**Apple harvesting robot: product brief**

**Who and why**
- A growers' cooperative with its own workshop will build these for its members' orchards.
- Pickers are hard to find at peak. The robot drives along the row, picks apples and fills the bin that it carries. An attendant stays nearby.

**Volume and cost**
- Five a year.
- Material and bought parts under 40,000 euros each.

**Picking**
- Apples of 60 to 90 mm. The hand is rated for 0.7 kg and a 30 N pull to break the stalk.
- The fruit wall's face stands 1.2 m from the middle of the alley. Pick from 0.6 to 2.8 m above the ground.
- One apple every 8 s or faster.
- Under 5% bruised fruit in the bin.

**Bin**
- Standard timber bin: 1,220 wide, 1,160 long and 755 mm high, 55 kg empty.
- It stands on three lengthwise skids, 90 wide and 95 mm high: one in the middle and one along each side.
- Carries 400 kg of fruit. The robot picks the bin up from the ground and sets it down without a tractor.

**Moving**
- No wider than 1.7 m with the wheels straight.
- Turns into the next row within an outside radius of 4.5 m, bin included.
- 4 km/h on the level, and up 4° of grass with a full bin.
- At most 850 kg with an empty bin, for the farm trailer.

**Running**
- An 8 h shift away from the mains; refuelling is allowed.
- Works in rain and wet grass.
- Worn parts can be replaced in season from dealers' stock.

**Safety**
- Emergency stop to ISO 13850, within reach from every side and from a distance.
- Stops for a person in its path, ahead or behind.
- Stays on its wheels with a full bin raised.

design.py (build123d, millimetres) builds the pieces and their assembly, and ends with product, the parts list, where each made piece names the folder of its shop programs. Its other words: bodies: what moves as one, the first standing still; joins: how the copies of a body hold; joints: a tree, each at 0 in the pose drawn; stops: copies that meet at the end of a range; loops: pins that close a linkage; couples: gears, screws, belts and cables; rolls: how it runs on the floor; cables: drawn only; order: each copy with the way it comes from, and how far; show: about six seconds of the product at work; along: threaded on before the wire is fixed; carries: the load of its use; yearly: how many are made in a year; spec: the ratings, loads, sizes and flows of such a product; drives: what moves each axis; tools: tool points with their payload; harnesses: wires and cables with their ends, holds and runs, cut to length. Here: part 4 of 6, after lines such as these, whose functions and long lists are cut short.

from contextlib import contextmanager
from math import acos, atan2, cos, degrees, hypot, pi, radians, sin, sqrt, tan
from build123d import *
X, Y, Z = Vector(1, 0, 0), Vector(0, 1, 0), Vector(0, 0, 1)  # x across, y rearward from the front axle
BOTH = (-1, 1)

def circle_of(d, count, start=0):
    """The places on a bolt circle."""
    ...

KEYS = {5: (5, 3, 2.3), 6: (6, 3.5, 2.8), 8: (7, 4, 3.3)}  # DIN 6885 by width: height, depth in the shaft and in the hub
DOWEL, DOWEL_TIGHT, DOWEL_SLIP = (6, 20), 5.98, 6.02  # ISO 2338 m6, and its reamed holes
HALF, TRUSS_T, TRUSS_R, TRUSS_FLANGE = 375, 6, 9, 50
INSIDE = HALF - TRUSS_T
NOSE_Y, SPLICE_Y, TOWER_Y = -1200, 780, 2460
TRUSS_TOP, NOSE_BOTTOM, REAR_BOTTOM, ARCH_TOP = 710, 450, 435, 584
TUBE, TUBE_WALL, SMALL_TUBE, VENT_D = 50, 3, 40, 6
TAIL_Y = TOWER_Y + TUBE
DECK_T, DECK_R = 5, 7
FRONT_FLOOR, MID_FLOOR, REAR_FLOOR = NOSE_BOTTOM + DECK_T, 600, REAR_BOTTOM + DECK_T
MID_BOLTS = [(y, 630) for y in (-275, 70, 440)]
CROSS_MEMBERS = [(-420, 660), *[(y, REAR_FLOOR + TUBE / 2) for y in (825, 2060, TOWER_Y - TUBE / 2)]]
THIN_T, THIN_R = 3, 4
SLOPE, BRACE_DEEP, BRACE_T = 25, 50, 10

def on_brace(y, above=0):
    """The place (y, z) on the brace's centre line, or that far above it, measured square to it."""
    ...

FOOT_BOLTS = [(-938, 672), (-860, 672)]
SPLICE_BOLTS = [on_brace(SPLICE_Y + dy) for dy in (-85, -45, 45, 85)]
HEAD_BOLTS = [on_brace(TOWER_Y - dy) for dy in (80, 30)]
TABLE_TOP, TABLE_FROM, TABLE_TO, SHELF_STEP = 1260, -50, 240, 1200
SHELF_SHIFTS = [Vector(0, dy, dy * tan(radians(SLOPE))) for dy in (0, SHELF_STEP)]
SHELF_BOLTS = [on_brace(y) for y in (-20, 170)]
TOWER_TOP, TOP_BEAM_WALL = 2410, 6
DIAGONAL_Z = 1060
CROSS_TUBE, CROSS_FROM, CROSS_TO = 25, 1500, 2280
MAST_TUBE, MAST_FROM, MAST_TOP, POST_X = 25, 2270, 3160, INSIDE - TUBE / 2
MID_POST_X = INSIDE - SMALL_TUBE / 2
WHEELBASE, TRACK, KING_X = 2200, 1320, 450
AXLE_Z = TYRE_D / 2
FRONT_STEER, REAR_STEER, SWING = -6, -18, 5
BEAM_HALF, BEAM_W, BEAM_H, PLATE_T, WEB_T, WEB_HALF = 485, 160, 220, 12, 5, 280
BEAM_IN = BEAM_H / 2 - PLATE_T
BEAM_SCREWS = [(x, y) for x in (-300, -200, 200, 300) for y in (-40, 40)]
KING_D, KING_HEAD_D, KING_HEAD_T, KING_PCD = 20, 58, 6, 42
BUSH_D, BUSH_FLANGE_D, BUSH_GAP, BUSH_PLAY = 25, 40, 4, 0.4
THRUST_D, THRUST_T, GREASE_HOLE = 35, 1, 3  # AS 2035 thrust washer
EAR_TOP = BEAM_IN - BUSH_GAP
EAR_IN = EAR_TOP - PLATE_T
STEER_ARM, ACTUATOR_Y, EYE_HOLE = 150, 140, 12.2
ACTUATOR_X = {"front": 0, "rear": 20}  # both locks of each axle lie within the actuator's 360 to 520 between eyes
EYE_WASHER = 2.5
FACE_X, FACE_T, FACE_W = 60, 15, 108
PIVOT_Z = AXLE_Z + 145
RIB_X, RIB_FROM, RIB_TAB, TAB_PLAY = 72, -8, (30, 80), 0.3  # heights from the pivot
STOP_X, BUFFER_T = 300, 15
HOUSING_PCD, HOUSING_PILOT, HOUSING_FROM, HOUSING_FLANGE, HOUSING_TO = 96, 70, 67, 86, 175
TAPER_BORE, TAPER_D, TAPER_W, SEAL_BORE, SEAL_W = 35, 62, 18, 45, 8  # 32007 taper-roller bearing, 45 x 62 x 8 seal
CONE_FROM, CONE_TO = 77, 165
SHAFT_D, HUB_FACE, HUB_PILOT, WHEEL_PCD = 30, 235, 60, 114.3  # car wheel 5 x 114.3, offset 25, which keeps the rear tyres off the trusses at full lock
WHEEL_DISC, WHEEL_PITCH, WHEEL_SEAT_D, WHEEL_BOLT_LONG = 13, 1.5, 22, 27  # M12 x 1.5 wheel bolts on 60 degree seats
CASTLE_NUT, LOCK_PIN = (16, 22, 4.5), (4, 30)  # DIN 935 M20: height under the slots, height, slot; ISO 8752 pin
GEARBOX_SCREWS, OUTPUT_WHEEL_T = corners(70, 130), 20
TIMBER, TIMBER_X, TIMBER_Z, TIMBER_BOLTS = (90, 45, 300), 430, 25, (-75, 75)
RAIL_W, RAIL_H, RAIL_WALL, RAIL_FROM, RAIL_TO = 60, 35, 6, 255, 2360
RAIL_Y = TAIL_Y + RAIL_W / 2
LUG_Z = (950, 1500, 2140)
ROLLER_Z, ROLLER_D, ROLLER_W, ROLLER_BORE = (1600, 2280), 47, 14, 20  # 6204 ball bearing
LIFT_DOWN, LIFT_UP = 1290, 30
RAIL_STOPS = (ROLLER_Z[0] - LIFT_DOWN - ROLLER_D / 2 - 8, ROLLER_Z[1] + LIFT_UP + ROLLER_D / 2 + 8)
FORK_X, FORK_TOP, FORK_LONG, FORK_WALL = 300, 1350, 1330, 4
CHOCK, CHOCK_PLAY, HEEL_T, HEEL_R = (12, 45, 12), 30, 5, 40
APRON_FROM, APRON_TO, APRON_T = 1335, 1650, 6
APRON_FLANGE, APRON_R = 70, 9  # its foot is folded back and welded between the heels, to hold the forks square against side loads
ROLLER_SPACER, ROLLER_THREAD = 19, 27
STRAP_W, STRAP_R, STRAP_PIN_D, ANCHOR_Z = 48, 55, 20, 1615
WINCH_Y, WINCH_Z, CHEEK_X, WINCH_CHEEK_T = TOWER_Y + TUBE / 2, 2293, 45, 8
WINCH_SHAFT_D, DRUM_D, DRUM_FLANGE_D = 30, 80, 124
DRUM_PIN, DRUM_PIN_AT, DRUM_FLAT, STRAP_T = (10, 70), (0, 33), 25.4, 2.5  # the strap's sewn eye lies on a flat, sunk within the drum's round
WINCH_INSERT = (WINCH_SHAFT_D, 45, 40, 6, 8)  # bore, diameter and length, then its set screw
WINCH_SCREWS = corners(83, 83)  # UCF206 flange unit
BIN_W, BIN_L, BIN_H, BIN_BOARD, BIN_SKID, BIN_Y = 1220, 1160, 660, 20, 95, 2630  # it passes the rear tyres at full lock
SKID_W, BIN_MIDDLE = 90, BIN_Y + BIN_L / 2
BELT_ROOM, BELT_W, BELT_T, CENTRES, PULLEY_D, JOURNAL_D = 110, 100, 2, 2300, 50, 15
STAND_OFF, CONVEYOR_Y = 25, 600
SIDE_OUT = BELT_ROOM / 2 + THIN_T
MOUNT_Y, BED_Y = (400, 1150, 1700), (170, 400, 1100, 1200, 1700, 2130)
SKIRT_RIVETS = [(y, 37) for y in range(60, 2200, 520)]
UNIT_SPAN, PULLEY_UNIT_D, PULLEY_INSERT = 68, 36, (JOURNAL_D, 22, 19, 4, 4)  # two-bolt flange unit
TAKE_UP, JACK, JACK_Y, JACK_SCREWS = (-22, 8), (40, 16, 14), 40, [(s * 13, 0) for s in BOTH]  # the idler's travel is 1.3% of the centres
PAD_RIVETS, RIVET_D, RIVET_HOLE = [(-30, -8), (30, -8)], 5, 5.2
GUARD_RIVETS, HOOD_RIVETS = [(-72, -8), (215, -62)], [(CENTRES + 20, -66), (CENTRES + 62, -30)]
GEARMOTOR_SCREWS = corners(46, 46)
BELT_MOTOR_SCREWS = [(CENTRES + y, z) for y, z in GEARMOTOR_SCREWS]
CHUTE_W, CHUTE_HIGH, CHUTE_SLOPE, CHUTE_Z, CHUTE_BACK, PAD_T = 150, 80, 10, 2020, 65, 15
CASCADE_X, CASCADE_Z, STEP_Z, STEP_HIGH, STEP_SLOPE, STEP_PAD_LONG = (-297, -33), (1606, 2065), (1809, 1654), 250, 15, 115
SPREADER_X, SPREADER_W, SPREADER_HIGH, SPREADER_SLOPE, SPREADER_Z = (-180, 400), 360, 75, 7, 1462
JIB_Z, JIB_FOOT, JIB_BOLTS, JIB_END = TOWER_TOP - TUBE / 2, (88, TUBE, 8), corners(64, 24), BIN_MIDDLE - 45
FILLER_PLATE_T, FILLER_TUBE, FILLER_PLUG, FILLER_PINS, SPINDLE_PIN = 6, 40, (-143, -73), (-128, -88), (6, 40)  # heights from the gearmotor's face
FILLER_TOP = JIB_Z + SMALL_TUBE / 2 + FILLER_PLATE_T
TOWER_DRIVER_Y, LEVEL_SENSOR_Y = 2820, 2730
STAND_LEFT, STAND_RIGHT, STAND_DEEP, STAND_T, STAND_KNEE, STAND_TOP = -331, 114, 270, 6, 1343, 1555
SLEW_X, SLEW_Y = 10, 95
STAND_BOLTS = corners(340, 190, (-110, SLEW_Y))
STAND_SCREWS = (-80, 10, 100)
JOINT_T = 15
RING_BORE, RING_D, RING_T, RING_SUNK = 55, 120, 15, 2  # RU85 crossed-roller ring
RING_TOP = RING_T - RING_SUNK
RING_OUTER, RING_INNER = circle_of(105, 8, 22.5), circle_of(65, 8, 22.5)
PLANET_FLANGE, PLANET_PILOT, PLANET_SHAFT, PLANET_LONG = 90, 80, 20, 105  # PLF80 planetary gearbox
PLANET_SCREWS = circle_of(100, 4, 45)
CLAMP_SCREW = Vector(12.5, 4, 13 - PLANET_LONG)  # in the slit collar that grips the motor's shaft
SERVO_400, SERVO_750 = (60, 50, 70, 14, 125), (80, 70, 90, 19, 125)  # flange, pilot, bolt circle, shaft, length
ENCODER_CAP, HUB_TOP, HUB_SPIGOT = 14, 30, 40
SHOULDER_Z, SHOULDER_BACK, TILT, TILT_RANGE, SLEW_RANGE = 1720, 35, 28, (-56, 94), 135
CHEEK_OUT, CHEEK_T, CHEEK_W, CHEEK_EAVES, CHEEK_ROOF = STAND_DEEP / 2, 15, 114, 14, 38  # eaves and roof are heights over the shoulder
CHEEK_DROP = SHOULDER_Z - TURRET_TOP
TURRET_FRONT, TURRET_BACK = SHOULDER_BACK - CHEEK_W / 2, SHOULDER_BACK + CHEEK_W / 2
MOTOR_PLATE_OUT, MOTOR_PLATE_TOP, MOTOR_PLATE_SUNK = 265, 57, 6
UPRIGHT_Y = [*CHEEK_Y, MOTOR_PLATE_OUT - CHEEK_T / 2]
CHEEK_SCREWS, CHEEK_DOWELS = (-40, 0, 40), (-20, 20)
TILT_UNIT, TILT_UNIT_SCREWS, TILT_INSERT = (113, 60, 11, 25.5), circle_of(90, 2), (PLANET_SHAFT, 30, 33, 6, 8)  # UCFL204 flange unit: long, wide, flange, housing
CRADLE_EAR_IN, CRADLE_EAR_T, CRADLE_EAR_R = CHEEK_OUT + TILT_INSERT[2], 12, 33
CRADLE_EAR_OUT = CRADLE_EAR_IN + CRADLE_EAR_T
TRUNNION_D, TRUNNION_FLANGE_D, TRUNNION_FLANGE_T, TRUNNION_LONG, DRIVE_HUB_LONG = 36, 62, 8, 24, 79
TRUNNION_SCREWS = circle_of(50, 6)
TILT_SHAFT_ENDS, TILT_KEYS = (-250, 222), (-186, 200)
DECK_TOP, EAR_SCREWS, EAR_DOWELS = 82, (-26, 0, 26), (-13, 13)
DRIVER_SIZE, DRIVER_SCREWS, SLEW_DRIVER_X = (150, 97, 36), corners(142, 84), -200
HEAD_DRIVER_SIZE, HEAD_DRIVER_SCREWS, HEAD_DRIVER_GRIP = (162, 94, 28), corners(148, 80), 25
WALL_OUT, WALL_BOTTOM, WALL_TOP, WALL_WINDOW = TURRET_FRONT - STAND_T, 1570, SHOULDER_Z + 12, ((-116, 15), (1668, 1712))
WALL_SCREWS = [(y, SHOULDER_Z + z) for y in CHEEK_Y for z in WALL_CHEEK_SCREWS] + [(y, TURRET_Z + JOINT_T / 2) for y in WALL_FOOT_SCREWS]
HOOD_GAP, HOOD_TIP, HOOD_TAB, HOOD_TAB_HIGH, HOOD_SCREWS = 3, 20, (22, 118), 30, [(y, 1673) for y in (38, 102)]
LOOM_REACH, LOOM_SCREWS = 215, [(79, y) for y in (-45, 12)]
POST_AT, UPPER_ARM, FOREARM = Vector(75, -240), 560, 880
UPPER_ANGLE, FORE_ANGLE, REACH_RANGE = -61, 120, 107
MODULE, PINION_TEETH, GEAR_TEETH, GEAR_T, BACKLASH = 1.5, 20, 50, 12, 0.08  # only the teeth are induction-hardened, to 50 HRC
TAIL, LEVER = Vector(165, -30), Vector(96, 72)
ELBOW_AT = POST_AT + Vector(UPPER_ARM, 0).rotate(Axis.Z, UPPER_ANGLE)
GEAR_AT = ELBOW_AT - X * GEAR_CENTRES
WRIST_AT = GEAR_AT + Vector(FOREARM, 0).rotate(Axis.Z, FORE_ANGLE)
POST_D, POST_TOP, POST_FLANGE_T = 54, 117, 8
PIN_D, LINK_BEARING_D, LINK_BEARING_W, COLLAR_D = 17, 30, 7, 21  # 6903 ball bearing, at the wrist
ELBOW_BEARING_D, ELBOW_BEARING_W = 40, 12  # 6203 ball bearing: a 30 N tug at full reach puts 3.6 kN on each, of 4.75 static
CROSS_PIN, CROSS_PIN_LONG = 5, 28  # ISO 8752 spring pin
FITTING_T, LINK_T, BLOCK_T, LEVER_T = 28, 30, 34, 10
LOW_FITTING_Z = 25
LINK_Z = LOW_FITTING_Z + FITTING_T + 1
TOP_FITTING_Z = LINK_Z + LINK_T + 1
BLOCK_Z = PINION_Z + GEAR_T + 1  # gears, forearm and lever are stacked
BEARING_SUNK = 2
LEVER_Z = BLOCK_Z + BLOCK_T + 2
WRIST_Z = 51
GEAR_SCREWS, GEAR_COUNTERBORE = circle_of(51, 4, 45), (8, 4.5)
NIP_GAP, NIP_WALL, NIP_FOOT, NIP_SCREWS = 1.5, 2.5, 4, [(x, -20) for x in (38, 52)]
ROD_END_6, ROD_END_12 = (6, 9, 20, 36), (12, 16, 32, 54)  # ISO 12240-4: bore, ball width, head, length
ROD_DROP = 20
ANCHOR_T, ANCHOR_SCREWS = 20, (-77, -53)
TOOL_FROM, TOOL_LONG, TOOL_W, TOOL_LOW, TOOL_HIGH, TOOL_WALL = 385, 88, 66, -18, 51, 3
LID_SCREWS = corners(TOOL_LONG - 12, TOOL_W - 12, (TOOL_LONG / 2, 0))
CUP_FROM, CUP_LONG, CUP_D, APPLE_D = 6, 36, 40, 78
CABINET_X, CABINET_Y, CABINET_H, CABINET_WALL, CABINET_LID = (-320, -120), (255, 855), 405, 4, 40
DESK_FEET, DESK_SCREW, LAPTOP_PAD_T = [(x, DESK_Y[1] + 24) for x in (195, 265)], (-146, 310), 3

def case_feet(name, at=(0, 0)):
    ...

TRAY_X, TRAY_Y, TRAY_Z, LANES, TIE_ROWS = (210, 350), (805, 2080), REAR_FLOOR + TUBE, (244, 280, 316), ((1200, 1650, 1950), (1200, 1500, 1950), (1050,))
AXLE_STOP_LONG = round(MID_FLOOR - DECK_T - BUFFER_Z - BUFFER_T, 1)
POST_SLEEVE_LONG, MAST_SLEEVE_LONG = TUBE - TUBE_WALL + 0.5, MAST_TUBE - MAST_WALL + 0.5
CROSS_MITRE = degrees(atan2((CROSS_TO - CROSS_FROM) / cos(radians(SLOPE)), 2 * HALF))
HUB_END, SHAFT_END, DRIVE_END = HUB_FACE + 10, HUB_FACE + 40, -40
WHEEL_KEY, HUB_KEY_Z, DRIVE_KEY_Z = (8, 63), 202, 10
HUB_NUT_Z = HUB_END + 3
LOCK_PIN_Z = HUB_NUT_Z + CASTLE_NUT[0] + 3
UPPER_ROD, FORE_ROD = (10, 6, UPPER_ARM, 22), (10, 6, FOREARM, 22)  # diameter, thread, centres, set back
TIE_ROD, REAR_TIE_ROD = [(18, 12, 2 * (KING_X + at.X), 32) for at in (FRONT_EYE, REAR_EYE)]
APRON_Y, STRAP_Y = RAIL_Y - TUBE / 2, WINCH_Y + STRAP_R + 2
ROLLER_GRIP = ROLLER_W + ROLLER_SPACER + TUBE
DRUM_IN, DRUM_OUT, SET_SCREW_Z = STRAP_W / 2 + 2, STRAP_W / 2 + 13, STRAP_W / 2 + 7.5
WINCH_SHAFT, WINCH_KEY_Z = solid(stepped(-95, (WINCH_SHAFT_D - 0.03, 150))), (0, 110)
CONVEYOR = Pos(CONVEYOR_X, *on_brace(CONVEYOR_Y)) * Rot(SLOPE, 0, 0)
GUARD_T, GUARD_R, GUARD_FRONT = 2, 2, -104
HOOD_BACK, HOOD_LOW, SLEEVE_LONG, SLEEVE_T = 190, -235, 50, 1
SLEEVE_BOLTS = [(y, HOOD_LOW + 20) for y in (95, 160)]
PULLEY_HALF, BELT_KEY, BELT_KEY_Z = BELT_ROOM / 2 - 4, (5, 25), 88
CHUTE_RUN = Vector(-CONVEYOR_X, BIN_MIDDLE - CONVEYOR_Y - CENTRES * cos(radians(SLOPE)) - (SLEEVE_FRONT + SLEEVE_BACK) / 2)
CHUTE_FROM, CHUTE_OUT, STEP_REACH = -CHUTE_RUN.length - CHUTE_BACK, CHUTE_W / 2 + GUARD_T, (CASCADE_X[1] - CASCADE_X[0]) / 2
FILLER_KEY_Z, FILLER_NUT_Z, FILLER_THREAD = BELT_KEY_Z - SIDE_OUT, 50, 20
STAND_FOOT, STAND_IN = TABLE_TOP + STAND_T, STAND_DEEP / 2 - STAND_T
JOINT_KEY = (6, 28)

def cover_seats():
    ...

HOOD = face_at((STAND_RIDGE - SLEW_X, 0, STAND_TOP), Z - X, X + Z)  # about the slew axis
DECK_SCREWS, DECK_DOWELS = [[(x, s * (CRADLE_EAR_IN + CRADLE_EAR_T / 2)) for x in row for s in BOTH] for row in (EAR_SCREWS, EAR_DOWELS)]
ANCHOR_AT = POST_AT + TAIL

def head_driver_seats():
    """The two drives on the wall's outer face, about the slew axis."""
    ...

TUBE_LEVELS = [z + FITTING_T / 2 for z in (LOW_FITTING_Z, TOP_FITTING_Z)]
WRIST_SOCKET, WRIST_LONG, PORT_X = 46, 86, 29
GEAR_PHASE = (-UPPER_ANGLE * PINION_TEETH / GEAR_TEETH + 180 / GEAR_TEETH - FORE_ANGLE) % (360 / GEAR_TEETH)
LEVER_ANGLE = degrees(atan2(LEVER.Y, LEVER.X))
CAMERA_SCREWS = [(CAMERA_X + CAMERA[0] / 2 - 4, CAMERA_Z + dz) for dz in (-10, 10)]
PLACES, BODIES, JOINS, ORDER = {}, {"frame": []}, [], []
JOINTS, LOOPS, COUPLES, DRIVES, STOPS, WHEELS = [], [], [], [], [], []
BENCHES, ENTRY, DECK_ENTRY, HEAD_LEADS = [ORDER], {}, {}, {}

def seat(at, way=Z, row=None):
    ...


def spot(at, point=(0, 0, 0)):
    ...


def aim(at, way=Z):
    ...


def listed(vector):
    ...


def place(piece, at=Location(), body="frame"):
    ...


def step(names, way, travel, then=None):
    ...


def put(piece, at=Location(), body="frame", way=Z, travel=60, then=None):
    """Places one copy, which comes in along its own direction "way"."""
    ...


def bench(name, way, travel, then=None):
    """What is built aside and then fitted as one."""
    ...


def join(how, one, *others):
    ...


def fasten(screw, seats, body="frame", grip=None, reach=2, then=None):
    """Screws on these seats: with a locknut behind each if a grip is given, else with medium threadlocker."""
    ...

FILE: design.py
def on_face(at, points, z=0, flip=False):
    return [at * Pos(x, y, z) * Rot(180 * flip, 0, 0) for x, y in points]


def hinge(name, on, moves, at, span=None, **more):
    JOINTS.append({"name": name, "type": "hinge", "on": on, "moves": moves, "at": listed(at.position), "axis": listed(aim(at)), **more})
    if span:
        JOINTS[-1]["range"] = list(span)


def drive(joint, by, rated, peak, speed, brake=True):
    DRIVES.append({"joint": joint, "by": list(by), "rated": rated, "peak": peak, "speed": speed, "brake": brake})


def fit_key(at, shaft, size, z, body):
    return put(f"Key {size[0]}x{size[1]}", at * seat((shaft / 2 - KEYS[size[0]][1], 0, z), X, Z), body, Z, 12)


def fit_flange_unit(piece, insert, at, body, travel=50):
    """A flange bearing unit slides over its shaft, and its set screw locks it there."""
    bore, d, long, screw, screw_long = insert
    step([place(piece, at), place(piece + " insert", at, body)], aim(at) * travel, abs(travel))
    put(f"Set screw M{screw}x{screw_long}", at * seat((-bore / 2 - screw_long, 0, long - screw / 2 - 1), -X), body, Z, 10)


def fit_case(piece, at, screw, wall, way=Z, travel=60):
    """A small bought unit, screwed on through the wall that it stands on."""
    put(piece, at, way=way, travel=travel)
    fasten(screw, on_face(at, case_feet(piece), -wall, True))


def fit_dowels(host, at, row, body):
    for pin in on_face(at, [(x, 0) for x in row], -DOWEL[1] / 2):
        join("press", put("Dowel", pin, body, Z, DOWEL[1]), host)


SIDES = {-1: "left", 1: "right"}


def build_chassis():  # TIG-welded on a level fixture
    deck = put("Rear deck", Pos(0, 0, REAR_BOTTOM))
    posts = {s: join("weld", put("Tower post", seat((s * POST_X, WINCH_Y, REAR_FLOOR), Z, X * s)), deck) for s in BOTH}
    mids = {s: join("weld", put("Mid post", Pos(s * MID_POST_X, SPLICE_Y, REAR_FLOOR)), deck) for s in BOTH}
    members = [join("weld", put("Cross member", Pos(0, y, z)), deck) for y, z in CROSS_MEMBERS[1:]]
    join("weld", put("Cable tray", Pos(0, 0, TRAY_Z)), *members[:2])
    fronts = []
    for s, side in SIDES.items():
        rear = join("weld", put(f"Rear truss {side}", Pos(s * HALF, 0, 0), way=X * s), deck, posts[s], mids[s], *members)
        fronts.append(join("weld", put(f"Front truss {side}", Pos(s * HALF, 0, 0), way=X * s), rear, mids[s]))
        join("weld", put("Splice gusset", Pos(s * (HALF - TRUSS_T / 2), 0, 0), way=X * s), mids[s])
    join("weld", put("Cross member", Pos(0, *CROSS_MEMBERS[0]), way=-Z, travel=260), *fronts)
    join("weld", put("Front floor", Pos(0, 0, NOSE_BOTTOM), way=-Z), *fronts)
    join("weld", put("Button tab", Pos(INSIDE, 0, 0), way=X), posts[1])
    join("weld", put("Tower diagonal", seat((0, WINCH_Y, DIAGONAL_Z), -Y, X + Z)), *posts.values())
    beam = join("weld", put("Top beam", Pos(0, WINCH_Y, TOWER_TOP - TUBE / 2)), *posts.values())
    for s in BOTH:
        join("weld", put("Tower gusset", Pos(s * (HALF - TRUSS_T / 2), 0, 0), way=X * s), posts[s], beam)
        join("weld", put("Winch cheek", Pos(s * (CHEEK_X + WINCH_CHEEK_T / 2), WINCH_Y, WINCH_Z), way=-Z), beam)
    join("weld", put("Nose deck", Pos(0, 0, TRUSS_TOP)), *fronts)
    under = MID_FLOOR - DECK_T
    with bench("mid deck", -Z, 230):
        mid = put("Mid deck", Pos(0, 0, under))
        stops = [join("weld", put("Axle stop", Pos(s * STOP_X, 0, under - AXLE_STOP_LONG), way=-Z), mid) for s in BOTH]
        faces = [seat((0, s * (BEAM_W / 2 + BUSH_GAP), PIVOT_Z), Y * s, X * -s) for s in BOTH]
        first = join("weld", put("Bulkhead", faces[0], way=-Y), mid)
        ribs = [join("weld", put("Pivot rib", Pos(s * RIB_X, 0, PIVOT_Z), way=Y), first, mid) for s in BOTH]
        join("weld", put("Bulkhead", faces[1]), mid, *ribs)  # both are then reamed in line
        for s, stop in zip(BOTH, stops):
            join("press", put("Buffer", Pos(s * STOP_X, 0, under - AXLE_STOP_LONG), way=-Z, travel=25), stop)
    fasten("Bolt M8x25", [seat((s * HALF, y, z), X * s) for s in BOTH for y, z in MID_BOLTS], grip=TRUSS_T + DECK_T)


def build_braces():
    x, out = HALF + BRACE_T / 2, HALF + BRACE_T
    middle = (CROSS_FROM + CROSS_TO) / 2
    with bench("upper braces", Z, 300):
        first = put("Upper brace", Pos(-x, 0, 0))
        across = [put("Cross brace", Pos(0, *on_brace(middle)) * Rot(SLOPE, 0, 0) * Rot(90 - 90 * s, 0, 0) * Pos(0, 0, CROSS_TUBE / 2) * Rot(0, 0, CROSS_MITRE)) for s in BOTH]
        join("weld", first, *across)
        join("weld", put("Upper brace", Pos(x, 0, 0), way=X), *across)
    bolts = lambda points: [seat((s * out, y, z), X * s) for s in BOTH for y, z in points]
    fasten("Bolt M8x30", bolts(SPLICE_BOLTS[2:] + HEAD_BOLTS), grip=BRACE_T + TRUSS_T)
    for s in BOTH:
        put("Lower brace", Pos(s * x, 0, 0), way=X * s)
    fasten("Bolt M8x30", bolts(FOOT_BOLTS + SPLICE_BOLTS[:2]), grip=BRACE_T + TRUSS_T, reach=60)
    for name, shift in zip(("table", "upper shelf"), SHELF_SHIFTS):
        with bench(name, Z, 260):
            brackets = [put(f"Shelf bracket {side}", Pos(shift + X * s * HALF)) for s, side in SIDES.items()]
            join("weld", put("Shelf", Pos(shift + Z * TABLE_TOP)), *brackets)
        fasten("Bolt M8x30", [Pos(shift) * at for at in bolts(SHELF_BOLTS)], grip=BRACE_T + DECK_T, reach=70)

def fit_kingpin(at, body, *gap):
    """The thrust washer slides in from the side where the gap is open, and the pin goes through it."""
    step([place("Thrust washer", at * Pos(0, 0, -PLATE_T - THRUST_T), body)], *gap)
    put("Kingpin", at, body, Z, 30)
    put("Grease nipple", at * Pos(0, 0, KING_HEAD_T), body, Z, 18)
    fasten("Screw M6x16", on_face(at, circle_of(KING_PCD, 2), KING_HEAD_T), body)


def build_knuckle(at, name, driven, side):
    """A steering knuckle with its hub; at the rear it carries the wheel's gearmotor."""
    body, wheel, spindle = name + " knuckle", name + " wheel", at * seat((0, 0, 0), X, Y)
    along = lambda z, flip=False: spindle * Pos(0, 0, z) * Rot(180 * flip, 0, 0)
    plate = put("Knuckle plate", along(FACE_X), body)
    pieces = ("Rear steering arm" if driven else "Front steering arm", "Knuckle ear")[::side]
    ears = [join("weld", put(piece, at * Pos(0, 0, z), body, -X), plate) for piece, z in zip(pieces, (-EAR_TOP, EAR_IN))]
    for s, ear in zip(BOTH, ears):
        join("press", put("Bush", at * seat(Z * s * EAR_TOP, Z * s), body, Z, 15), ear)
    with bench(name + " hub", aim(spindle), 130):
        housing = put("Hub housing", spindle, body)
        races = (along(CONE_FROM), along(CONE_TO, True))
        for race in races:
            join("press", put("Taper cup", race, body, -Z, 35), housing)
        inner = put("Taper cone", races[0], wheel, -Z, 35)
        join("press", put("Hub seal", along(HOUSING_FROM), body, -Z, 15), housing)
        shaft = join("press", put("Rear shaft" if driven else "Front shaft", spindle, wheel, -Z, 220), inner)
        put("Cone spacer", along(CONE_FROM + TAPER_W), wheel, Z, 190)
        join("press", put("Taper cone", races[1], wheel, -Z, 140), shaft)
        join("press", put("Hub seal", along(HOUSING_TO, True), body, -Z, 120), housing)
        BENCHES[-1].append({"put": [place("Key 8x63", spindle * seat((SHAFT_D / 2 - KEYS[8][1], 0, HUB_KEY_Z), X, Z), wheel)],
                            "path": [listed(aim(spindle, X) * 4.05), listed(aim(spindle) * 120)]})
        put("Wheel hub", spindle, wheel, Z, 120)
        put("Washer M20", along(HUB_END), wheel, Z, 35)
        put("Castle nut M20", along(HUB_NUT_Z), wheel, Z, 35)
        join("press", put("Lock pin", spindle * seat((0, -LOCK_PIN[1] / 2, LOCK_PIN_Z), Y), wheel, Z, 35), shaft)
    fasten("Screw M10x25", on_face(spindle, circle_of(HOUSING_PCD, 4, 45), HOUSING_FLANGE), body)
    hinge(wheel, body, wheel, along(TRACK / 2 - KING_X))
    if driven:
        fit_key(spindle, SHAFT_D, WHEEL_KEY, DRIVE_KEY_Z, wheel)
        motor, output = place("Wheel motor", at * seat(Y * -85, -Y, Z), body), place("Wheel gearbox output", spindle, wheel)
        case = place("Wheel gearbox", at, body)
        step([case, output, motor], -aim(spindle), 130)
        fasten("Bolt M8x25", on_face(spindle, GEARBOX_SCREWS, FACE_X + FACE_T), body)
        # 4.8 N m x 75 x 0.9 at 36 A without end takes a full bin up 5 degrees on grass; the controller allows 51 A for ten seconds at a crawl
        drive(wheel, (case, output), 320, 450, 245)


def tied_angle(left, eye):
    """The right wheel's steering angle that the tie rod gives for this angle of the left one."""
    span, rod = Vector(-eye.X, eye.Y).rotate(Axis.Z, left) - X * 2 * KING_X, 2 * (KING_X + eye.X)
    opening = acos((span.length**2 + eye.length**2 - rod**2) / (2 * span.length * eye.length))
    return degrees(atan2(span.Y, span.X) - opening - atan2(eye.Y, eye.X))


def build_axle(end, y, left, inner_lock, eye, beam):
    """One steered axle; the tie rod turns the inner wheel further than the outer."""
    steer = tied_angle(left, eye)
    middle, driven = Pos(0, y, AXLE_Z), beam == "frame"
    pivots = {s: middle * Pos(s * KING_X, 0, 0) * Rot(0, 0, angle) for s, angle in zip(BOTH, (left, steer))}
    knuckles = {s: f"{end} {side} knuckle" for s, side in SIDES.items()}
    rod, tube_, ram = end + " tie rod", end + " actuator", end + " actuator rod"
    with bench(end + " axle", -Z, 80):
        low = put("Axle plate", middle * Pos(0, 0, -BEAM_H / 2), beam)
        webs = [put("Axle web" if driven or s > 0 else "Forked web", middle * Pos(0, s * (BEAM_W - WEB_T) / 2, 0), beam) for s in BOTH]
        top = put("Axle plate", middle * Pos(0, 0, BEAM_IN), beam)
        join("weld", low, *webs)
        join("weld", top, *webs)
        join("weld", put("Actuator lug", middle * Pos(ACTUATOR_X[end], 0, EAR_IN), beam, Y), webs[1])
        lugs = [] if driven else [seat((0, s * BEAM_W / 2, PIVOT_Z), Y * s, X * -s) for s in BOTH]
        for at, lug in [(at, join("weld", put("Pivot lug", at * Pos(0, 0, -PLATE_T), beam, Y), top)) for at in lugs]:
            join("press", put("Bush", at, beam, Z, 15), lug)
        for s, side in SIDES.items():
            if not driven:
                put("Timber block", middle * Pos(s * TIMBER_X, -(BEAM_W + TIMBER[1]) / 2, TIMBER_Z), beam, -Y)
                bolts = [middle * seat((s * TIMBER_X, -BEAM_W / 2 - TIMBER[1], z), -Y, X) for z in TIMBER_BOLTS]
                fasten("Flange bolt M10x65", bolts, beam, TIMBER[1] + WEB_T)
            at = pivots[s] * Rot(0, 90 - 90 * s, 0)
            with bench(knuckles[s], X * s, 260):
                build_knuckle(at, f"{end} {side}", driven, s)
            for up in BOTH:
                fit_kingpin(middle * seat((s * KING_X, 0, up * BEAM_H / 2), Z * up, Y), beam, Y, 100)
        wide = ROD_END_12[1]
        eyes = {s: spot(pivots[s], (s * eye.X, eye.Y, wide / 2 + EYE_WASHER - EAR_IN)) for s in BOTH}
        for s in BOTH:
            put("Washer M12", pivots[s] * Pos(s * eye.X, eye.Y, -EAR_IN), knuckles[s], Z, 20)
        build_rod(*(("Rear tie rod", REAR_TIE_ROD) if driven else ("Tie rod", TIE_ROD)), eyes[-1], eyes[1], Z, rod, knuckles.values(), Y)
        for s in BOTH:
            fasten("Bolt M12x50", [pivots[s] * seat((s * eye.X, eye.Y, -EAR_TOP), -Z)], knuckles[s], PLATE_T + EYE_WASHER + wide)
        base, tip = spot(middle, (ACTUATOR_X[end], ACTUATOR_Y, EAR_IN - wide / 2)), spot(pivots[1], (0, STEER_ARM, EAR_IN - wide / 2))
        parts = [place("Actuator body", seat(base, Z, tip - base), tube_), place("Actuator rod", seat(tip, Z, base - tip), ram)]
        step(parts + [place("Actuator ball", Pos(base), beam), place("Actuator ball", Pos(tip), knuckles[1])], Y, 80)
        for at, body in ((base, beam), (tip, knuckles[1])):
            fasten("Bolt M12x45", [Pos(at + Z * (wide / 2 + PLATE_T))], body, PLATE_T + wide)
    lock = sorted(round(angle - steer, 1) for angle in (inner_lock, tied_angle(-inner_lock, eye)))
    hinge(end + " steering", beam, knuckles[1], pivots[1], lock)
    hinge(end + " left kingpin", beam, knuckles[-1], pivots[-1])
    hinge(rod, knuckles[1], rod, Pos(eyes[1]))  # the rod ends are balls that work in one plane
    hinge(tube_, beam, tube_, Pos(base))
    JOINTS.append({"name": ram, "type": "slide", "on": tube_, "moves": ram, "at": listed(base + (tip - base) * 0.6), "axis": listed((tip - base).normalized())})
    LOOPS.append({"between": [rod, knuckles[-1]], "at": listed(eyes[-1]), "axis": [0, 0, 1]})
    LOOPS.append({"between": [ram, knuckles[1]], "at": listed(tip), "axis": [0, 0, 1]})
    drive(end + " steering", parts, 260, 520, 15)
    if driven:
        fasten("Bolt M10x16", on_face(Pos(0, y, 0), BEAM_SCREWS, REAR_FLOOR))
    else:
        for s in BOTH:
            fit_kingpin(seat((0, s * (BEAM_W / 2 + BUSH_GAP + PLATE_T), PIVOT_Z), Y * s, X), "frame", -Z, 30, X * 150)
            STOPS.append({"joint": "axle swing", "at": -s * SWING, "between": [top, f"Buffer-{(3 + s) // 2}"]})
    for s, side in SIDES.items():
        wheel, at = f"{end} {side} wheel", pivots[s] * Rot(0, 90 - 90 * s, 0) * seat((0, 0, 0), X, Y)
        centre = at * Pos(0, 0, TRACK / 2 - KING_X)
        rim, tyre = step([place("Rim", centre, wheel), place("Tyre", centre, wheel)], aim(at), 220)
        for bolt in on_face(at, circle_of(WHEEL_PCD, 5), HUB_FACE + WHEEL_DISC):
            put("Wheel bolt", bolt, wheel, Z, WHEEL_BOLT_LONG + 2)
        WHEELS.append([wheel, tyre])


def build_rod(piece, size, a, b, up, body, pins, way):
    """A rod with a rod end and a jam nut at each end; the balls belong to the bodies they are bolted to."""
    d, thread, centres, back = size
    with bench(body, way, 60):
        put(piece, seat(a, up, b - a), body)
        for at, pin in zip((seat(a, up, b - a), seat(b, up, a - b)), pins):
            put(f"Jam nut M{thread}", at * seat(X * back, -X, Y), body, Z, 10)
            step([place(f"Rod end M{thread}", at, body), place(f"Rod end ball M{thread}", at, pin)], -aim(at, X), 45)


def build_lift():
    with bench("carriage", Y, 150):
        apron = put("Carriage apron", Pos(0, APRON_Y, 0), "carriage")
        for s in BOTH:
            post = join("weld", put("Carriage upright", Pos(s * FORK_X, RAIL_Y, 0), "carriage", X * s), apron)
            fork = join("weld", put("Fork", Pos(s * FORK_X, RAIL_Y + TUBE / 2, FORK_TOP - TUBE / 2), "carriage", Y), post)
            join("weld", put("Fork chock", Pos(s * FORK_X, BIN_Y + BIN_L + CHOCK_PLAY, FORK_TOP), "carriage"), fork)
            inner, outer = [Pos(s * (FORK_X + out * (TUBE + HEEL_T) / 2), 0, 0) for out in BOTH]
            join("weld", put("Fork heel", inner, "carriage", Y, APRON_FLANGE), fork, post, apron)
            heel = join("weld", put("Fork heel", outer, "carriage", X * s), fork, post)
            join("weld", put("Bin guide", Pos(0, 0, FORK_TOP - TUBE / 2) * Rot(0, 90 - 90 * s, 0), "carriage", X), fork, heel)
            join("weld", put("Strap lug", Pos(s * (DRUM_IN + APRON_T / 2), STRAP_Y, ANCHOR_Z), "carriage", Y), apron)
        put("Strap sleeve", seat((-DRUM_IN, STRAP_Y, ANCHOR_Z), X, Y), "carriage", X)
        fasten("Bolt M12x80", [seat((DRUM_IN + APRON_T, STRAP_Y, ANCHOR_Z), X)], "carriage", 2 * (DRUM_IN + APRON_T))
        for k, (s, z) in enumerate((s, z) for s in BOTH for z in ROLLER_Z):
            at, roller = seat((s * (FORK_X - TUBE / 2 + ROLLER_GRIP), RAIL_Y, z), X * s), f"lift roller {k + 1}"
            with bench(roller, X * s, 120):
                pin = put("Roller pin", at, "carriage")
                rings = [place("Roller inner ring", at * Pos(0, 0, -ROLLER_W), "carriage"), place("Roller outer ring", at * Pos(0, 0, -ROLLER_W), roller)]
                join("press", step(rings, X * -s, 120)[0], pin)
                put("Roller sleeve", at * Pos(0, 0, -ROLLER_W - ROLLER_SPACER), "carriage", -Z, 110)
            put("Locknut M20", at * Pos(0, 0, -ROLLER_GRIP) * Rot(180, 0, 0), "carriage", Z, 35)
            hinge(roller, "carriage", roller, at * Pos(0, 0, -ROLLER_W / 2))
    for s in BOTH:  # each rail is shimmed at its lugs to the width of the carriage; the shims are left out
        with bench(SIDES[s] + " rail", X * s, 60):
            rail = put("Lift rail", seat((s * INSIDE, RAIL_Y, 0), Z, Y * s))
            for z in LUG_Z:
                join("weld", put("Rail lug", Pos(s * (HALF - TRUSS_T / 2), WINCH_Y, z), way=X * s), rail)
        for z in LUG_Z:
            put("Rail sleeve", seat((s * (INSIDE - TUBE_WALL), WINCH_Y, z), X * -s), travel=130)
        fasten("Bolt M10x70", [seat((s * HALF, WINCH_Y, z), X * s) for z in LUG_Z], grip=TRUSS_T + TUBE_WALL + POST_SLEEVE_LONG, reach=80)
    stops = fasten("Screw M10x20", [seat((s * (INSIDE - RAIL_WALL), RAIL_Y, z), X * -s) for s in BOTH for z in RAIL_STOPS], grip=RAIL_WALL)
    JOINTS.append({"name": "lift", "type": "slide", "on": "frame", "moves": "carriage", "at": [0, RAIL_Y, ROLLER_Z[0]], "axis": [0, 0, 1], "range": [-LIFT_DOWN, LIFT_UP]})
    STOPS.append({"joint": "lift", "at": -LIFT_DOWN, "between": ["Roller outer ring-1", stops[0]]})
    STOPS.append({"joint": "lift", "at": LIFT_UP, "between": ["Roller outer ring-2", stops[1]]})

    axis, out = seat((0, WINCH_Y, WINCH_Z), X, Y), CHEEK_X + WINCH_CHEEK_T
    left, right = axis * Pos(0, 0, -out) * Rot(180, 0, 0), axis * Pos(0, 0, out)
    motor = step([place("Winch gearmotor", right), place("Winch gearmotor output", right, "drum")], -Z, 150)
    fasten("Bolt M10x20", on_face(right, WINCH_SCREWS, -WINCH_CHEEK_T, True))
    fasten("Bolt M10x35", on_face(left, WINCH_SCREWS, -WINCH_CHEEK_T, True))
    with bench("winch drum", Y, 160):
        drum = put("Winch drum", axis, "drum")
        join("press", put("Drum pin", axis * Pos(*DRUM_PIN_AT, -DRUM_PIN[1] / 2), "drum", Z, 80), drum)
        BENCHES[-1].append({"put": [join("linked", place("Strap roll", axis * Pos(0, 0, -STRAP_W / 2), "drum"), drum)], "in_place": "wound"})
    with bench("winch shaft", -X, 210):
        put("Winch shaft", axis, "drum")
        for z in WINCH_KEY_Z:
            fit_key(axis, WINCH_SHAFT_D, WHEEL_KEY, z, "drum")
    put("Set screw M6x16", axis * seat(X * (-WINCH_SHAFT_D / 2 - 16) + Z * SET_SCREW_Z, -X), "drum", Z, 60)
    fit_flange_unit("Winch bearing", WINCH_INSERT, left, "drum")
    for at in on_face(left, WINCH_SCREWS, 13):
        put("Locknut M10", at, travel=40)
    hinge("winch", "frame", "drum", axis)
    # The drum winds the strap and so lifts the carriage; the roll's radius falls from 55 to 45 on the way down
    COUPLES.append({"follows": "winch", "drive": "lift", "ratio": degrees(1 / STRAP_R), "cable": True})
    drive("lift", motor, 6000, 8000, 30)


def build_conveyor():
    level, top = Pos(CONVEYOR.position), Pos(spot(CONVEYOR, Y * CENTRES))
    side = lambda s, out, points, frame=CONVEYOR: [frame * seat((s * out, y, z), X * s, Y) for y, z in points]
    both = lambda out, points, frame=CONVEYOR: side(-1, out, points, frame) + side(1, out, points, frame)
    axes = {"idler": CONVEYOR * seat((0, 0, 0), X, Y), "conveyor": CONVEYOR * seat(Y * CENTRES, X, Y)}
    with bench("conveyor", -X, 150):
        put("Slider bed", CONVEYOR)
        put("Conveyor side", CONVEYOR * Pos(SIDE_OUT - THIN_T / 2, 0, 0), way=X)
        put("Slider bed", CONVEYOR * Pos(0, CENTRES, 0) * Rot(0, 0, 180), way=X)
        pulleys = {body: put(piece, axes[body], body, -Z, 120) for body, piece in (("idler", "Idler pulley"), ("conveyor", "Drive pulley"))}
        put("Conveyor side", CONVEYOR * Pos(THIN_T / 2 - SIDE_OUT, 0, 0), way=-X)
        fasten("Bolt M8x16", side(-1, SIDE_OUT, [(y, 0) for y in BED_Y]) + side(1, SIDE_OUT, [(y, 0) for y in BED_Y if y not in MOUNT_Y]), grip=THIN_T + GUARD_T)
        for s, y, body in ((-1, 0, "idler"), (1, 0, "idler"), (-1, CENTRES, "conveyor")):
            at = side(s, SIDE_OUT, [(y, 0)])[0]
            fit_flange_unit("Pulley bearing", PULLEY_INSERT, at, body)
            fasten("Button screw M5x16", on_face(at, circle_of(UNIT_SPAN, 2, 90), -THIN_T, True), grip=THIN_T + 6)
        for s in BOTH:
            at = side(s, SIDE_OUT, [(JACK_Y, 0)])[0] * Rot(0, 0, 90)
            put("Jack block", at * Pos(0, 0, JACK[2] / 2))
            fasten("Button screw M5x16", on_face(at, JACK_SCREWS, -THIN_T, True))
            along = lambda y: CONVEYOR * seat((s * (SIDE_OUT + JACK[2] / 2), y, 0), Y, Z)
            with bench(SIDES[s] + " jack screw", aim(CONVEYOR, Y), 32):
                put("Bolt M6x60", along(PULLEY_UNIT_D / 2 + 60))
                put("Jam nut M6", along(JACK_Y + JACK[1] / 2), way=-Z)
        fit_key(axes["conveyor"], JOURNAL_D, BELT_KEY, BELT_KEY_Z, "conveyor")
        at = side(1, SIDE_OUT, [(CENTRES, 0)])[0]
        motor = step([place("Belt gearmotor", at), place("Belt gearmotor output", at, "conveyor")], X, 60)
        fasten("Button screw M5x12", side(-1, THIN_T - SIDE_OUT, BELT_MOTOR_SCREWS))
        for s in BOTH:
            put("Skirt", CONVEYOR * Pos(s * (SIDE_OUT + THIN_T / 2), 0, 0), way=X * s)
        fasten("Rivet 5x6", both(SIDE_OUT + THIN_T, SKIRT_RIVETS))
        for s, hand in SIDES.items():
            put("Foot guard " + hand, level, way=X * s, travel=90)
            put("Outlet hood " + hand, top, way=Y, travel=150)
        fasten("Rivet 5x5", both(SIDE_OUT + GUARD_T, GUARD_RIVETS + HOOD_RIVETS))
        put("Catch pad", level * Pos(0, GUARD_FRONT, 0), way=-Y)
        put("Foot brush", level * Pos(0, GUARD_FRONT + GUARD_T, 0), travel=90)
        fasten("Rivet 5x7", [level * seat((x, GUARD_FRONT - THIN_T, z), -Y) for x, z in PAD_RIVETS])
        put("Fall sleeve", top, way=-Z)
        fasten("Button screw M5x12", both(SLEEVE_T - SIDE_OUT, SLEEVE_BOLTS, top), grip=SLEEVE_T + GUARD_T)
    mounts = [(y, 0) for y in MOUNT_Y]
    for at in side(1, SIDE_OUT, mounts):
        put("Conveyor spacer", at, way=-Y, travel=110)
    for y in MOUNT_Y:
        fasten("Bolt M8x55", side(1, SIDE_OUT + STAND_OFF + BRACE_T, [(y, 0)]), grip=BRACE_T + STAND_OFF + THIN_T + GUARD_T * (y in BED_Y))
    ORDER.append({"put": [place("Belt", CONVEYOR)], "in_place": "wound"})  # drawn in open and spliced on the machine
    for body, at in axes.items():
        hinge(body, "frame", body, at * Rot(180, 0, 0))
    COUPLES.append({"follows": "idler", "drive": "conveyor", "between": [pulleys["idler"], pulleys["conveyor"]], "belt": "Belt-1"})
    drive("conveyor", motor, 3.5, 5, 330, False)
    lead("Belt motor", motor_cable("BELT", 1.2), plug("Tower driver-1", "belt"), plug("Belt gearmotor-1", "motor"))


def build_cascade(plate):
    """The chute and its two steps, welded under the jib and then padded."""
    at = seat(Y * BIN_MIDDLE, Z, CHUTE_RUN)
    off = CHUTE_OUT + GUARD_T + SMALL_TUBE / 2
    post = join("weld", put("Cascade post", at * Pos(-off * CHUTE_RUN.Y / CHUTE_RUN.X, -off, 0), way=-Z), plate)
    near = join("weld", put("Cascade side", at * Pos(0, -CHUTE_OUT - GUARD_T / 2, 0), way=Y), post)
    upper, lower = at * Pos(CASCADE_X[1], 0, STEP_Z[0]) * Rot(0, 0, 180), at * Pos(CASCADE_X[0], 0, STEP_Z[1])
    slide = at * Pos(CHUTE_FROM, 0, CHUTE_Z) * Rot(0, CHUTE_SLOPE, 0)
    high, low, chute = put("Cascade step", upper, way=-Y), put("Cascade step", lower, way=Y), put("Chute", slide, way=Y)
    join("weld", near, high, low, chute)
    join("weld", put("Cascade side", at * Pos(0, CHUTE_OUT + GUARD_T / 2, 0), way=Y), high, low, chute)
    wall = lambda z: seat((GUARD_T, 0, z), X, Z)
    tread, onward = Rot(0, STEP_SLOPE, 0) * Pos(STEP_REACH / cos(radians(STEP_SLOPE)) - STEP_PAD_LONG, 0, GUARD_T), aim(at, X)
    pads = ((low, lower * wall(25), (onward * 100, Z * -35, onward * 70, Z * -170)), (low, lower * tread, (onward * 120, Z * -100)),
            (high, upper * tread, (Z * 20, onward * -12, Z * 280)), (high, upper * wall(70), (Z * 200,)))
    for host, pad, path in pads:
        BENCHES[-1].append({"put": [join("glue", place("Step pad", pad), host)], "path": [listed(move) for move in path]})
    join("glue", put("Chute pad", slide * Pos(GUARD_T + GUARD_R, 0, GUARD_T), travel=140), chute)


def build_filler():
    axis, under = seat((0, BIN_MIDDLE, FILLER_TOP), Z, Y), -SMALL_TUBE - 2 * FILLER_PLATE_T
    with bench("filler", Z, 650):
        jib = put("Jib", Pos(0, 0, JIB_Z))
        join("weld", put("Jib foot", Pos(0, TAIL_Y, JIB_Z), way=-Y), jib)
        for z, way in ((0, Z), (under + FILLER_PLATE_T, -Z)):
            plate = join("weld", put("Filler plate", Pos(0, BIN_MIDDLE, FILLER_TOP + z), way=way), jib)
        build_cascade(plate)
        bearing = axis * Pos(0, 0, under) * Rot(0, 180, 0)
        with bench("filler shaft", -Z, 130):
            shaft = put("Filler shaft", axis, "spreader")
            fit_flange_unit("Pulley bearing", PULLEY_INSERT, bearing, "spreader", -150)
            fit_key(axis, JOURNAL_D, BELT_KEY, FILLER_KEY_Z, "spreader")
        fasten("Screw M5x20", on_face(bearing, circle_of(UNIT_SPAN, 2, 90), 6), grip=FILLER_PLATE_T + 6)
        motor = step([place("Filler gearmotor", axis), place("Filler gearmotor output", axis, "spreader")], Z, 80)
        fasten("Screw M5x14", on_face(axis, GEARMOTOR_SCREWS, -FILLER_PLATE_T, True))
        put("Washer M12", axis * Pos(0, 0, FILLER_NUT_Z), "spreader")
        put("Locknut M12", axis * Pos(0, 0, FILLER_NUT_Z + 2.5), "spreader")
        with bench("spreader", -Z, 80):
            foot = axis * Pos(0, 0, -FILLER_TOP)
            at = foot * Pos(0, 0, SPREADER_Z) * Rot(0, SPREADER_SLOPE, 0)
            tray = put("Spreader", at, "spreader")
            spindle = join("weld", put("Spreader spindle", foot, "spreader"), tray)
            step([join("glue", place("Spreader pad", at * Pos(0, 0, THIN_T), "spreader"), tray)], Z, 900)
            join("glue", put("Spindle cushion", foot * Pos(0, 0, SPREADER_Z + 24), "spreader", Z, 900), spindle)
        for z in FILLER_PINS:
            join("press", put("Spindle pin", axis * seat((0, -SPINDLE_PIN[1] / 2, z), Y), "spreader", Z, 45), spindle, shaft)
        fit_case("Tower driver", Pos(0, TOWER_DRIVER_Y, JIB_Z + SMALL_TUBE / 2), "Screw M5x50", SMALL_TUBE)
        fit_case("Level sensor", seat((SMALL_TUBE / 2, LEVEL_SENSOR_Y, JIB_Z), X, -Z), "Screw M5x50", SMALL_TUBE)
    fasten("Screw M8x70", [seat((x, TAIL_Y + JIB_FOOT[2], JIB_Z + z), Y) for x, z in JIB_BOLTS], grip=JIB_FOOT[2] + TUBE)
    hinge("spreader", "frame", "spreader", axis)
    drive("spreader", motor, 8, 12, 60, False)


def build_servo_drive(joint, at, watts, fixed, moving, phase=0, way=1):
    """A servo on its 50:1 planetary gearbox, with the key in the output shaft."""
    servo, rotor, back = (SERVO_400 if watts == 400 else SERVO_750), joint + " rotor", at * Pos(0, 0, -PLANET_LONG)
    output = at * Rot(0, 0, way * phase)
    case, carrier, sun = step([place(f"Gearbox {watts} W", at, fixed), place(f"Planet carrier {watts} W", output, moving), place(f"Sun shaft {watts} W", at, rotor)], aim(at), 60)
    fit_key(output, PLANET_SHAFT, JOINT_KEY, 23, moving)
    motor = step([place(f"Servo {watts} W", back, fixed), place(f"Rotor {watts} W", back, rotor)], -aim(at), 40)
    fasten("Screw M5x20", on_face(back, circle_of(servo[2], 4, 45), -8, True), fixed)
    put("Screw M3x12", at * seat(CLAMP_SCREW, Y), rotor)
    join("clamp", sun, motor[1])
    hinge(rotor, fixed, rotor, back)
    COUPLES.append({"follows": rotor, "drive": joint, "ratio": 50 * way, "between": [sun, carrier], "unit": True})
    return motor


def build_ring_joint(joint, at, watts, fixed, moving, turn=0, phase=0):
    """The gearmotor under a plate and the crossed-roller ring on it."""
    with bench(joint + " drive", -aim(at), 50):
        motor = build_servo_drive(joint, at * Pos(0, 0, -JOINT_T) * Rot(0, 0, turn), watts, fixed, moving, phase - turn)
    fasten("Screw M6x16", on_face(at, PLANET_SCREWS, -RING_SUNK - 7), fixed)
    step([place("Ring outer", at * Pos(0, 0, -RING_SUNK), fixed), place("Ring inner", at * Pos(0, 0, -RING_SUNK) * Rot(0, 0, phase), moving)], aim(at), 40)
    fasten("Screw M5x20", on_face(at, RING_OUTER, RING_TOP - 5.4), fixed)
    return motor


SLEW = Pos(SLEW_X, SLEW_Y, STAND_TOP)
SHOULDER = Pos(SLEW_X + SHOULDER_BACK, SLEW_Y, SHOULDER_Z)
CRADLE = SHOULDER * Rot(0, TILT, 0)
DECK = CRADLE * Pos(0, 0, DECK_TOP)
WRIST = DECK * Pos(WRIST_AT + Z * (WRIST_Z + BLOCK_T / 2)) * Rot(0, 0, 180)
TOOL, HOSE_ELBOW = WRIST * Pos(TOOL_FROM, 0, 0), WRIST * Pos(PORT_X, 0, -BLOCK_T / 2)
CUP_TIP = TOOL_LONG + CUP_FROM + CUP_LONG


def build_turret():
    with bench("stand", Z, 60):
        foot = put("Stand foot", Pos(0, 0, TABLE_TOP))
        sides = [join("weld", put("Stand side", Pos(0, SLEW_Y + s * (STAND_DEEP - STAND_T) / 2, 0)), foot) for s in BOTH]
        join("weld", put("Stand cover", Pos(0, SLEW_Y, 0), way=-X), *sides)
    fasten("Bolt M8x25", on_face(Location(), STAND_BOLTS, STAND_FOOT), grip=STAND_T + DECK_T, reach=70)
    at = seat((SLEW_DRIVER_X, SLEW_Y, STAND_FOOT), Z, -X)
    put("Servo driver", at)
    for screw in on_face(at, DRIVER_SCREWS, 4):
        put("Screw M4x8", screw, travel=55, then=X * 200)
    with bench("slew joint", Z, 260):
        put("Slew plate", SLEW)
        motor = build_ring_joint("slew", SLEW, 400, "frame", "turret", 180)
    fasten("Screw M6x20", [seat((x, SLEW_Y + s * STAND_DEEP / 2, STAND_TOP - JOINT_T / 2), Y * s) for s in BOTH for x in STAND_SCREWS])
    put("Slew hub", SLEW, "turret")
    with bench("turret", Z, 60):
        put("Turret plate", SLEW * Pos(0, 0, HUB_TOP), "turret")
        for name, piece, y in zip(("front cheek", "rear cheek", "motor plate"), ("Turret cheek", "Turret cheek", "Motor plate"), UPRIGHT_Y):
            at = SHOULDER * seat(Y * (y + CHEEK_T / 2), -Y, X)
            with bench(name, Z, 30):
                fit_dowels(put(piece, at, "turret"), at * seat((0, -CHEEK_DROP, CHEEK_T / 2), -Y, X), CHEEK_DOWELS, "turret")
        fasten("Screw M8x30", on_face(SLEW, [(SHOULDER_BACK + x, y) for x in CHEEK_SCREWS for y in UPRIGHT_Y], HUB_TOP, True), "turret")
    fasten("Screw M5x45", on_face(SLEW, RING_INNER, HUB_TOP + JOINT_T), "turret")
    put("Loom arm", SLEW * Pos(0, 0, HUB_TOP + JOINT_T), "turret", X)
    fasten("Button screw M5x16", on_face(SLEW, LOOM_SCREWS, HUB_TOP + JOINT_T + DECK_T), "turret")
    hinge("slew", "frame", "turret", SLEW, (-SLEW_RANGE, SLEW_RANGE))
    drive("slew", motor, 57, 100, 90)


def build_shoulder():  # the flange units are tightened last, in line with the gearbox
    axis, (bore, d, long, screw, screw_long) = CRADLE * seat((0, 0, 0), Y, X), TILT_INSERT
    inserts = [CRADLE * seat(Y * s * CHEEK_OUT, Y * s, -X) for s in BOTH]
    for s, insert in zip(BOTH, inserts):
        at = SHOULDER * seat(Y * s * CHEEK_OUT, Y * s, X)
        step([place("Tilt bearing", at, "turret"), place("Tilt bearing insert", insert, "cradle")], Y * s, 40)
        fasten("Screw M10x25", on_face(at, TILT_UNIT_SCREWS, TILT_UNIT[2]), "turret")
    with bench("cradle", aim(DECK), 150):
        put("Cradle deck", DECK, "cradle")
        for name, y in (("front ear", -CRADLE_EAR_IN), ("rear ear", CRADLE_EAR_OUT)):
            at = CRADLE * seat(Y * y, -Y, X)
            with bench(name, aim(at, -Y), 30):
                fit_dowels(put("Cradle ear", at, "cradle"), at * seat((0, DECK_TOP - JOINT_T, CRADLE_EAR_T / 2), Y, X), EAR_DOWELS, "cradle")
        fasten("Screw M6x30", on_face(DECK, DECK_SCREWS), "cradle")
    put("Tilt shaft", axis, "cradle", -Z, 420)
    for s, insert, piece, z in zip(BOTH, inserts, ("Trunnion", "Drive hub"), TILT_KEYS):
        put(f"Set screw M{screw}x{screw_long}", insert * seat((-bore / 2 - screw_long, 0, long - screw / 2 - 1), -X), "cradle", Z, 10)
        put("Key 6x28", axis * seat((bore / 2 - KEYS[6][1], 0, z), X, Z), "cradle", Z, 4, Y * s * 40)
        at = CRADLE * seat(Y * s * CRADLE_EAR_OUT, Y * s, X)
        put(piece, at, "cradle", Z, 110)
        fasten("Screw M6x20", on_face(at, TRUNNION_SCREWS, TRUNNION_FLANGE_T), "cradle")
    flange = SHOULDER * seat(Y * MOTOR_PLATE_OUT, -Y, X)
    with bench("tilt drive", Y, 50):
        motor = build_servo_drive("tilt", flange, 750, "turret", "cradle", TILT, -1)
    for x, y in PLANET_SCREWS:
        put("Screw M6x20", flange * Pos(x, y, CHEEK_T - MOTOR_PLATE_SUNK), "turret", Z, 28, aim(DECK, X) * 150 if x > 0 else X * -150)
    hinge("tilt", "turret", "cradle", SHOULDER * seat((0, 0, 0), Y), [angle - TILT for angle in TILT_RANGE])
    drive("tilt", motor, 108, 150, 90)


def build_wall():
    axis = Pos(SLEW_X, SLEW_Y, 0)
    put("Driver plate", axis * Pos(TURRET_FRONT, 0, 0), "turret", -X)
    fasten("Button screw M5x16", [axis * seat((WALL_OUT, y, z), -X) for y, z in WALL_SCREWS], "turret")
    for at in head_driver_seats():
        put("Head driver", axis * at, "turret")
        fasten("Screw M4x30", on_face(axis * at, HEAD_DRIVER_SCREWS, HEAD_DRIVER_GRIP), "turret")
    with bench("hood", -X, 80):
        join("weld", put("Turret hood", axis * HOOD.location, "turret"), put("Hood gusset", Pos(0, SLEW_Y + CHEEK_OUT, 0), "turret", Y))
    fasten("Button screw M5x12", [axis * seat((WALL_OUT - THIN_T, y, z), -X) for y, z in HOOD_SCREWS], "turret")


def close_turret():
    put("Turret cover", SHOULDER, "turret", Z, 210)
    fasten("Button screw M5x12", [SHOULDER * at for at in cover_seats()], "turret")


def bearing_pair(kind, wide, sleeve, at, span, host, outer_body, inner_body):
    """Two bearings, pressed in from both faces onto the shoulder, with a sleeve between their inner rings."""
    rings = lambda z, way: step([place(kind + " outer", at * Pos(0, 0, z), outer_body), place(kind + " inner", at * Pos(0, 0, z), inner_body)], aim(at, way), 35)
    low = rings(0, -Z)
    put(sleeve, at * Pos(0, 0, wide), inner_body)
    high = rings(span - wide, Z)
    join("press", host, low[0], high[0])
    return low[1], high[1]


ELBOW_PAIR, WRIST_PAIR = ("Elbow bearing", ELBOW_BEARING_W, "Link spacer"), ("Link bearing", LINK_BEARING_W, "Block spacer")


def cross_pin(at, z, body, *through):
    join("press", put("Cross pin", at * seat((0, -CROSS_PIN_LONG / 2, z), Y), body, Z, 40), *through)

def build_links():
    level = lambda point, z, angle=0: DECK * Pos(point + Z * z) * Rot(0, 0, angle)
    up, post = aim(DECK), level(POST_AT, 0, UPPER_ANGLE)
    motor = build_ring_joint("reach", level(POST_AT, 0), 750, "cradle", "upper arm", 0, UPPER_ANGLE)
    with bench("upper arm", up, 50):
        column = put("Shoulder post", post, "upper arm")
        tubes = [join("glue", put("Upper tube", post * Pos(0, 0, z), "upper arm", X), column) for z in TUBE_LEVELS]
        ends = [level(ELBOW_AT, z, UPPER_ANGLE + 180) for z in (LOW_FITTING_Z, TOP_FITTING_Z)]
        fittings = [join("glue", put("Elbow fitting", at, "upper arm", -X), t) for at, t in zip(ends, tubes)]
    fasten("Screw M5x20", on_face(post, RING_INNER[1:-1], RING_TOP + POST_FLANGE_T), "upper arm")
    hinge("reach", "cradle", "upper arm", post, (-REACH_RANGE, 0))
    drive("reach", motor, 108, 150, 90)

    with bench("elbow link", -aim(ends[0], X), 120):
        link = put("Elbow link", level(ELBOW_AT, LINK_Z), "elbow link")
        inner_rings = bearing_pair(*ELBOW_PAIR, level(ELBOW_AT, LINK_Z), LINK_T, link, "elbow link", "upper arm")
        elbow_pin = put("Elbow pin", level(GEAR_AT, 0), "elbow link")
        cross_pin(level(GEAR_AT, LINK_Z), LINK_T / 2, "elbow link", link, elbow_pin)
    for z in (LINK_Z - 1, LINK_Z + LINK_T):
        put("Shim", level(ELBOW_AT, z, UPPER_ANGLE), "upper arm", X, 40)
    pinion = join("press", put("Pinion shaft", level(ELBOW_AT, 0, UPPER_ANGLE + 180), "upper arm", Z, 110), *inner_rings)
    for at, fitting in zip(ends, fittings):
        cross_pin(at, FITTING_T / 2, "upper arm", fitting, pinion)

    races = {}
    with bench("forearm", up, 70):
        boom = put("Forearm tube", level(GEAR_AT, BLOCK_Z + BLOCK_T / 2, FORE_ANGLE), "forearm")
        for piece, kind, point, angle, body in (("Elbow block", ELBOW_PAIR, GEAR_AT, FORE_ANGLE, "elbow link"), ("Forearm block", WRIST_PAIR, WRIST_AT, FORE_ANGLE + 180, "tool")):
            head = join("glue", put(piece, level(point, BLOCK_Z, angle), "forearm", -X), boom)
            races[body] = bearing_pair(*kind, level(point, BLOCK_Z + BEARING_SUNK), BLOCK_T - 2 * BEARING_SUNK, head, "forearm", body)
        gear = put("Forearm gear", level(GEAR_AT, BLOCK_Z, FORE_ANGLE + GEAR_PHASE), "forearm", -Z)
        fasten("Screw M4x16", on_face(level(GEAR_AT, BLOCK_Z, FORE_ANGLE), GEAR_SCREWS, GEAR_COUNTERBORE[1] - GEAR_T, True), "forearm")
    join("press", elbow_pin, *races["elbow link"])
    put("Nip guard", level(ELBOW_AT, 0), "elbow link")
    fasten("Screw M4x12", on_face(level(ELBOW_AT, 0), NIP_SCREWS, LINK_Z + LINK_T + NIP_FOOT), "elbow link")

    with bench("tool", -up, 60):
        wrist = put("Wrist block", level(WRIST_AT, WRIST_Z, 180), "tool")
        wrist_pin = join("press", put("Wrist pin", level(WRIST_AT, 0), "tool"), *races["tool"])
        cross_pin(level(WRIST_AT, WRIST_Z), BLOCK_T / 2, "tool", wrist, wrist_pin)
        put("Hose elbow", HOSE_ELBOW, "tool", -Z, 10)
        lance = join("glue", put("Tool tube", WRIST, "tool", X), wrist)
        housing = join("glue", put("Tool housing", TOOL, "tool", X), lance)
        put("Tool camera", TOOL, "tool")
        fasten("Screw M3x16", [TOOL * seat((x, -TOOL_W / 2, z), -Y) for x, z in CAMERA_SCREWS], "tool")
        put("Tool lid", TOOL * Pos(0, 0, TOOL_HIGH), "tool")
        fasten("Lid screw 2.9x9.5", on_face(TOOL, LID_SCREWS, TOOL_HIGH + TOOL_WALL), "tool")
        with bench("cup", aim(TOOL, X), 60):
            at = TOOL * seat(X * (TOOL_LONG + CUP_FROM), X, -Z)
            cup = join("snap", put("Suction cup", at, "tool"), housing)
            join("clamp", put("Cup clip", at, "tool", -Z, 15), cup)
    eyes = []
    for point, body, pin in ((GEAR_AT, "elbow link", elbow_pin), (WRIST_AT, "tool", wrist_pin)):
        put("Lever spacer", level(point, BLOCK_Z + BLOCK_T - BEARING_SUNK), body)
        lever = put("Level lever", level(point, LEVER_Z, LEVER_ANGLE), body)
        cross_pin(level(point, LEVER_Z, LEVER_ANGLE), LEVER_T / 2, body, lever, pin)
        put("Rod spacer", level(point + LEVER, LEVER_Z - ROD_DROP), body, X, 25)
        eyes.append(level(point + LEVER, LEVER_Z - ROD_DROP - ROD_END_6[1] / 2))
    build_rod("Forearm rod", FORE_ROD, eyes[0].position, eyes[1].position, up, "forearm rod", ("elbow link", "tool"), aim(DECK, X))
    for at, body in zip(eyes, ("elbow link", "tool")):
        fasten("Bolt M6x50", [at * seat(Z * -ROD_END_6[1] / 2, -Z)], body, ROD_END_6[1] + ROD_DROP + LEVER_T)

    put("Rod anchor", level(ANCHOR_AT, 0) * seat(Y * ANCHOR_T / 2, -Y, X), "cradle", Y)
    fasten("Screw M8x30", on_face(level(ANCHOR_AT, 0), [(x, 0) for x in ANCHOR_SCREWS], -JOINT_T, True), "cradle")
    tails = [level(point, LINK_Z - ROD_END_6[1] / 2) for point in (ANCHOR_AT, ELBOW_AT + TAIL)]
    build_rod("Upper rod", UPPER_ROD, tails[0].position, tails[1].position, up, "upper rod", ("cradle", "elbow link"), aim(DECK, X))
    fasten("Screw M6x20", [level(ANCHOR_AT, LINK_Z)], "cradle")
    fasten("Bolt M6x50", [tails[1] * seat(Z * -ROD_END_6[1] / 2, -Z)], "elbow link", ROD_END_6[1] + LINK_T)

    hinge("elbow link", "upper arm", "elbow link", level(ELBOW_AT, LINK_Z + LINK_T / 2))
    hinge("upper rod", "cradle", "upper rod", tails[0])  # the rod ends are balls that work in one plane
    hinge("elbow", "elbow link", "forearm", level(GEAR_AT, BLOCK_Z + BLOCK_T / 2))
    hinge("wrist", "forearm", "tool", level(WRIST_AT, BLOCK_Z + BLOCK_T / 2))
    hinge("forearm rod", "elbow link", "forearm rod", eyes[0])
    LOOPS.append({"between": ["upper rod", "elbow link"], "at": listed(tails[1].position), "axis": listed(up)})
    LOOPS.append({"between": ["forearm rod", "tool"], "at": listed(eyes[1].position), "axis": listed(up)})
    COUPLES.append({"follows": "elbow", "drive": "reach", "ratio": -PINION_TEETH / GEAR_TEETH, "between": [gear, pinion]})


LAPTOP = Pos(-75, 470, MID_FLOOR + CABINET_H + THIN_T + LAPTOP_PAD_T) * Rot(0, 0, 6)
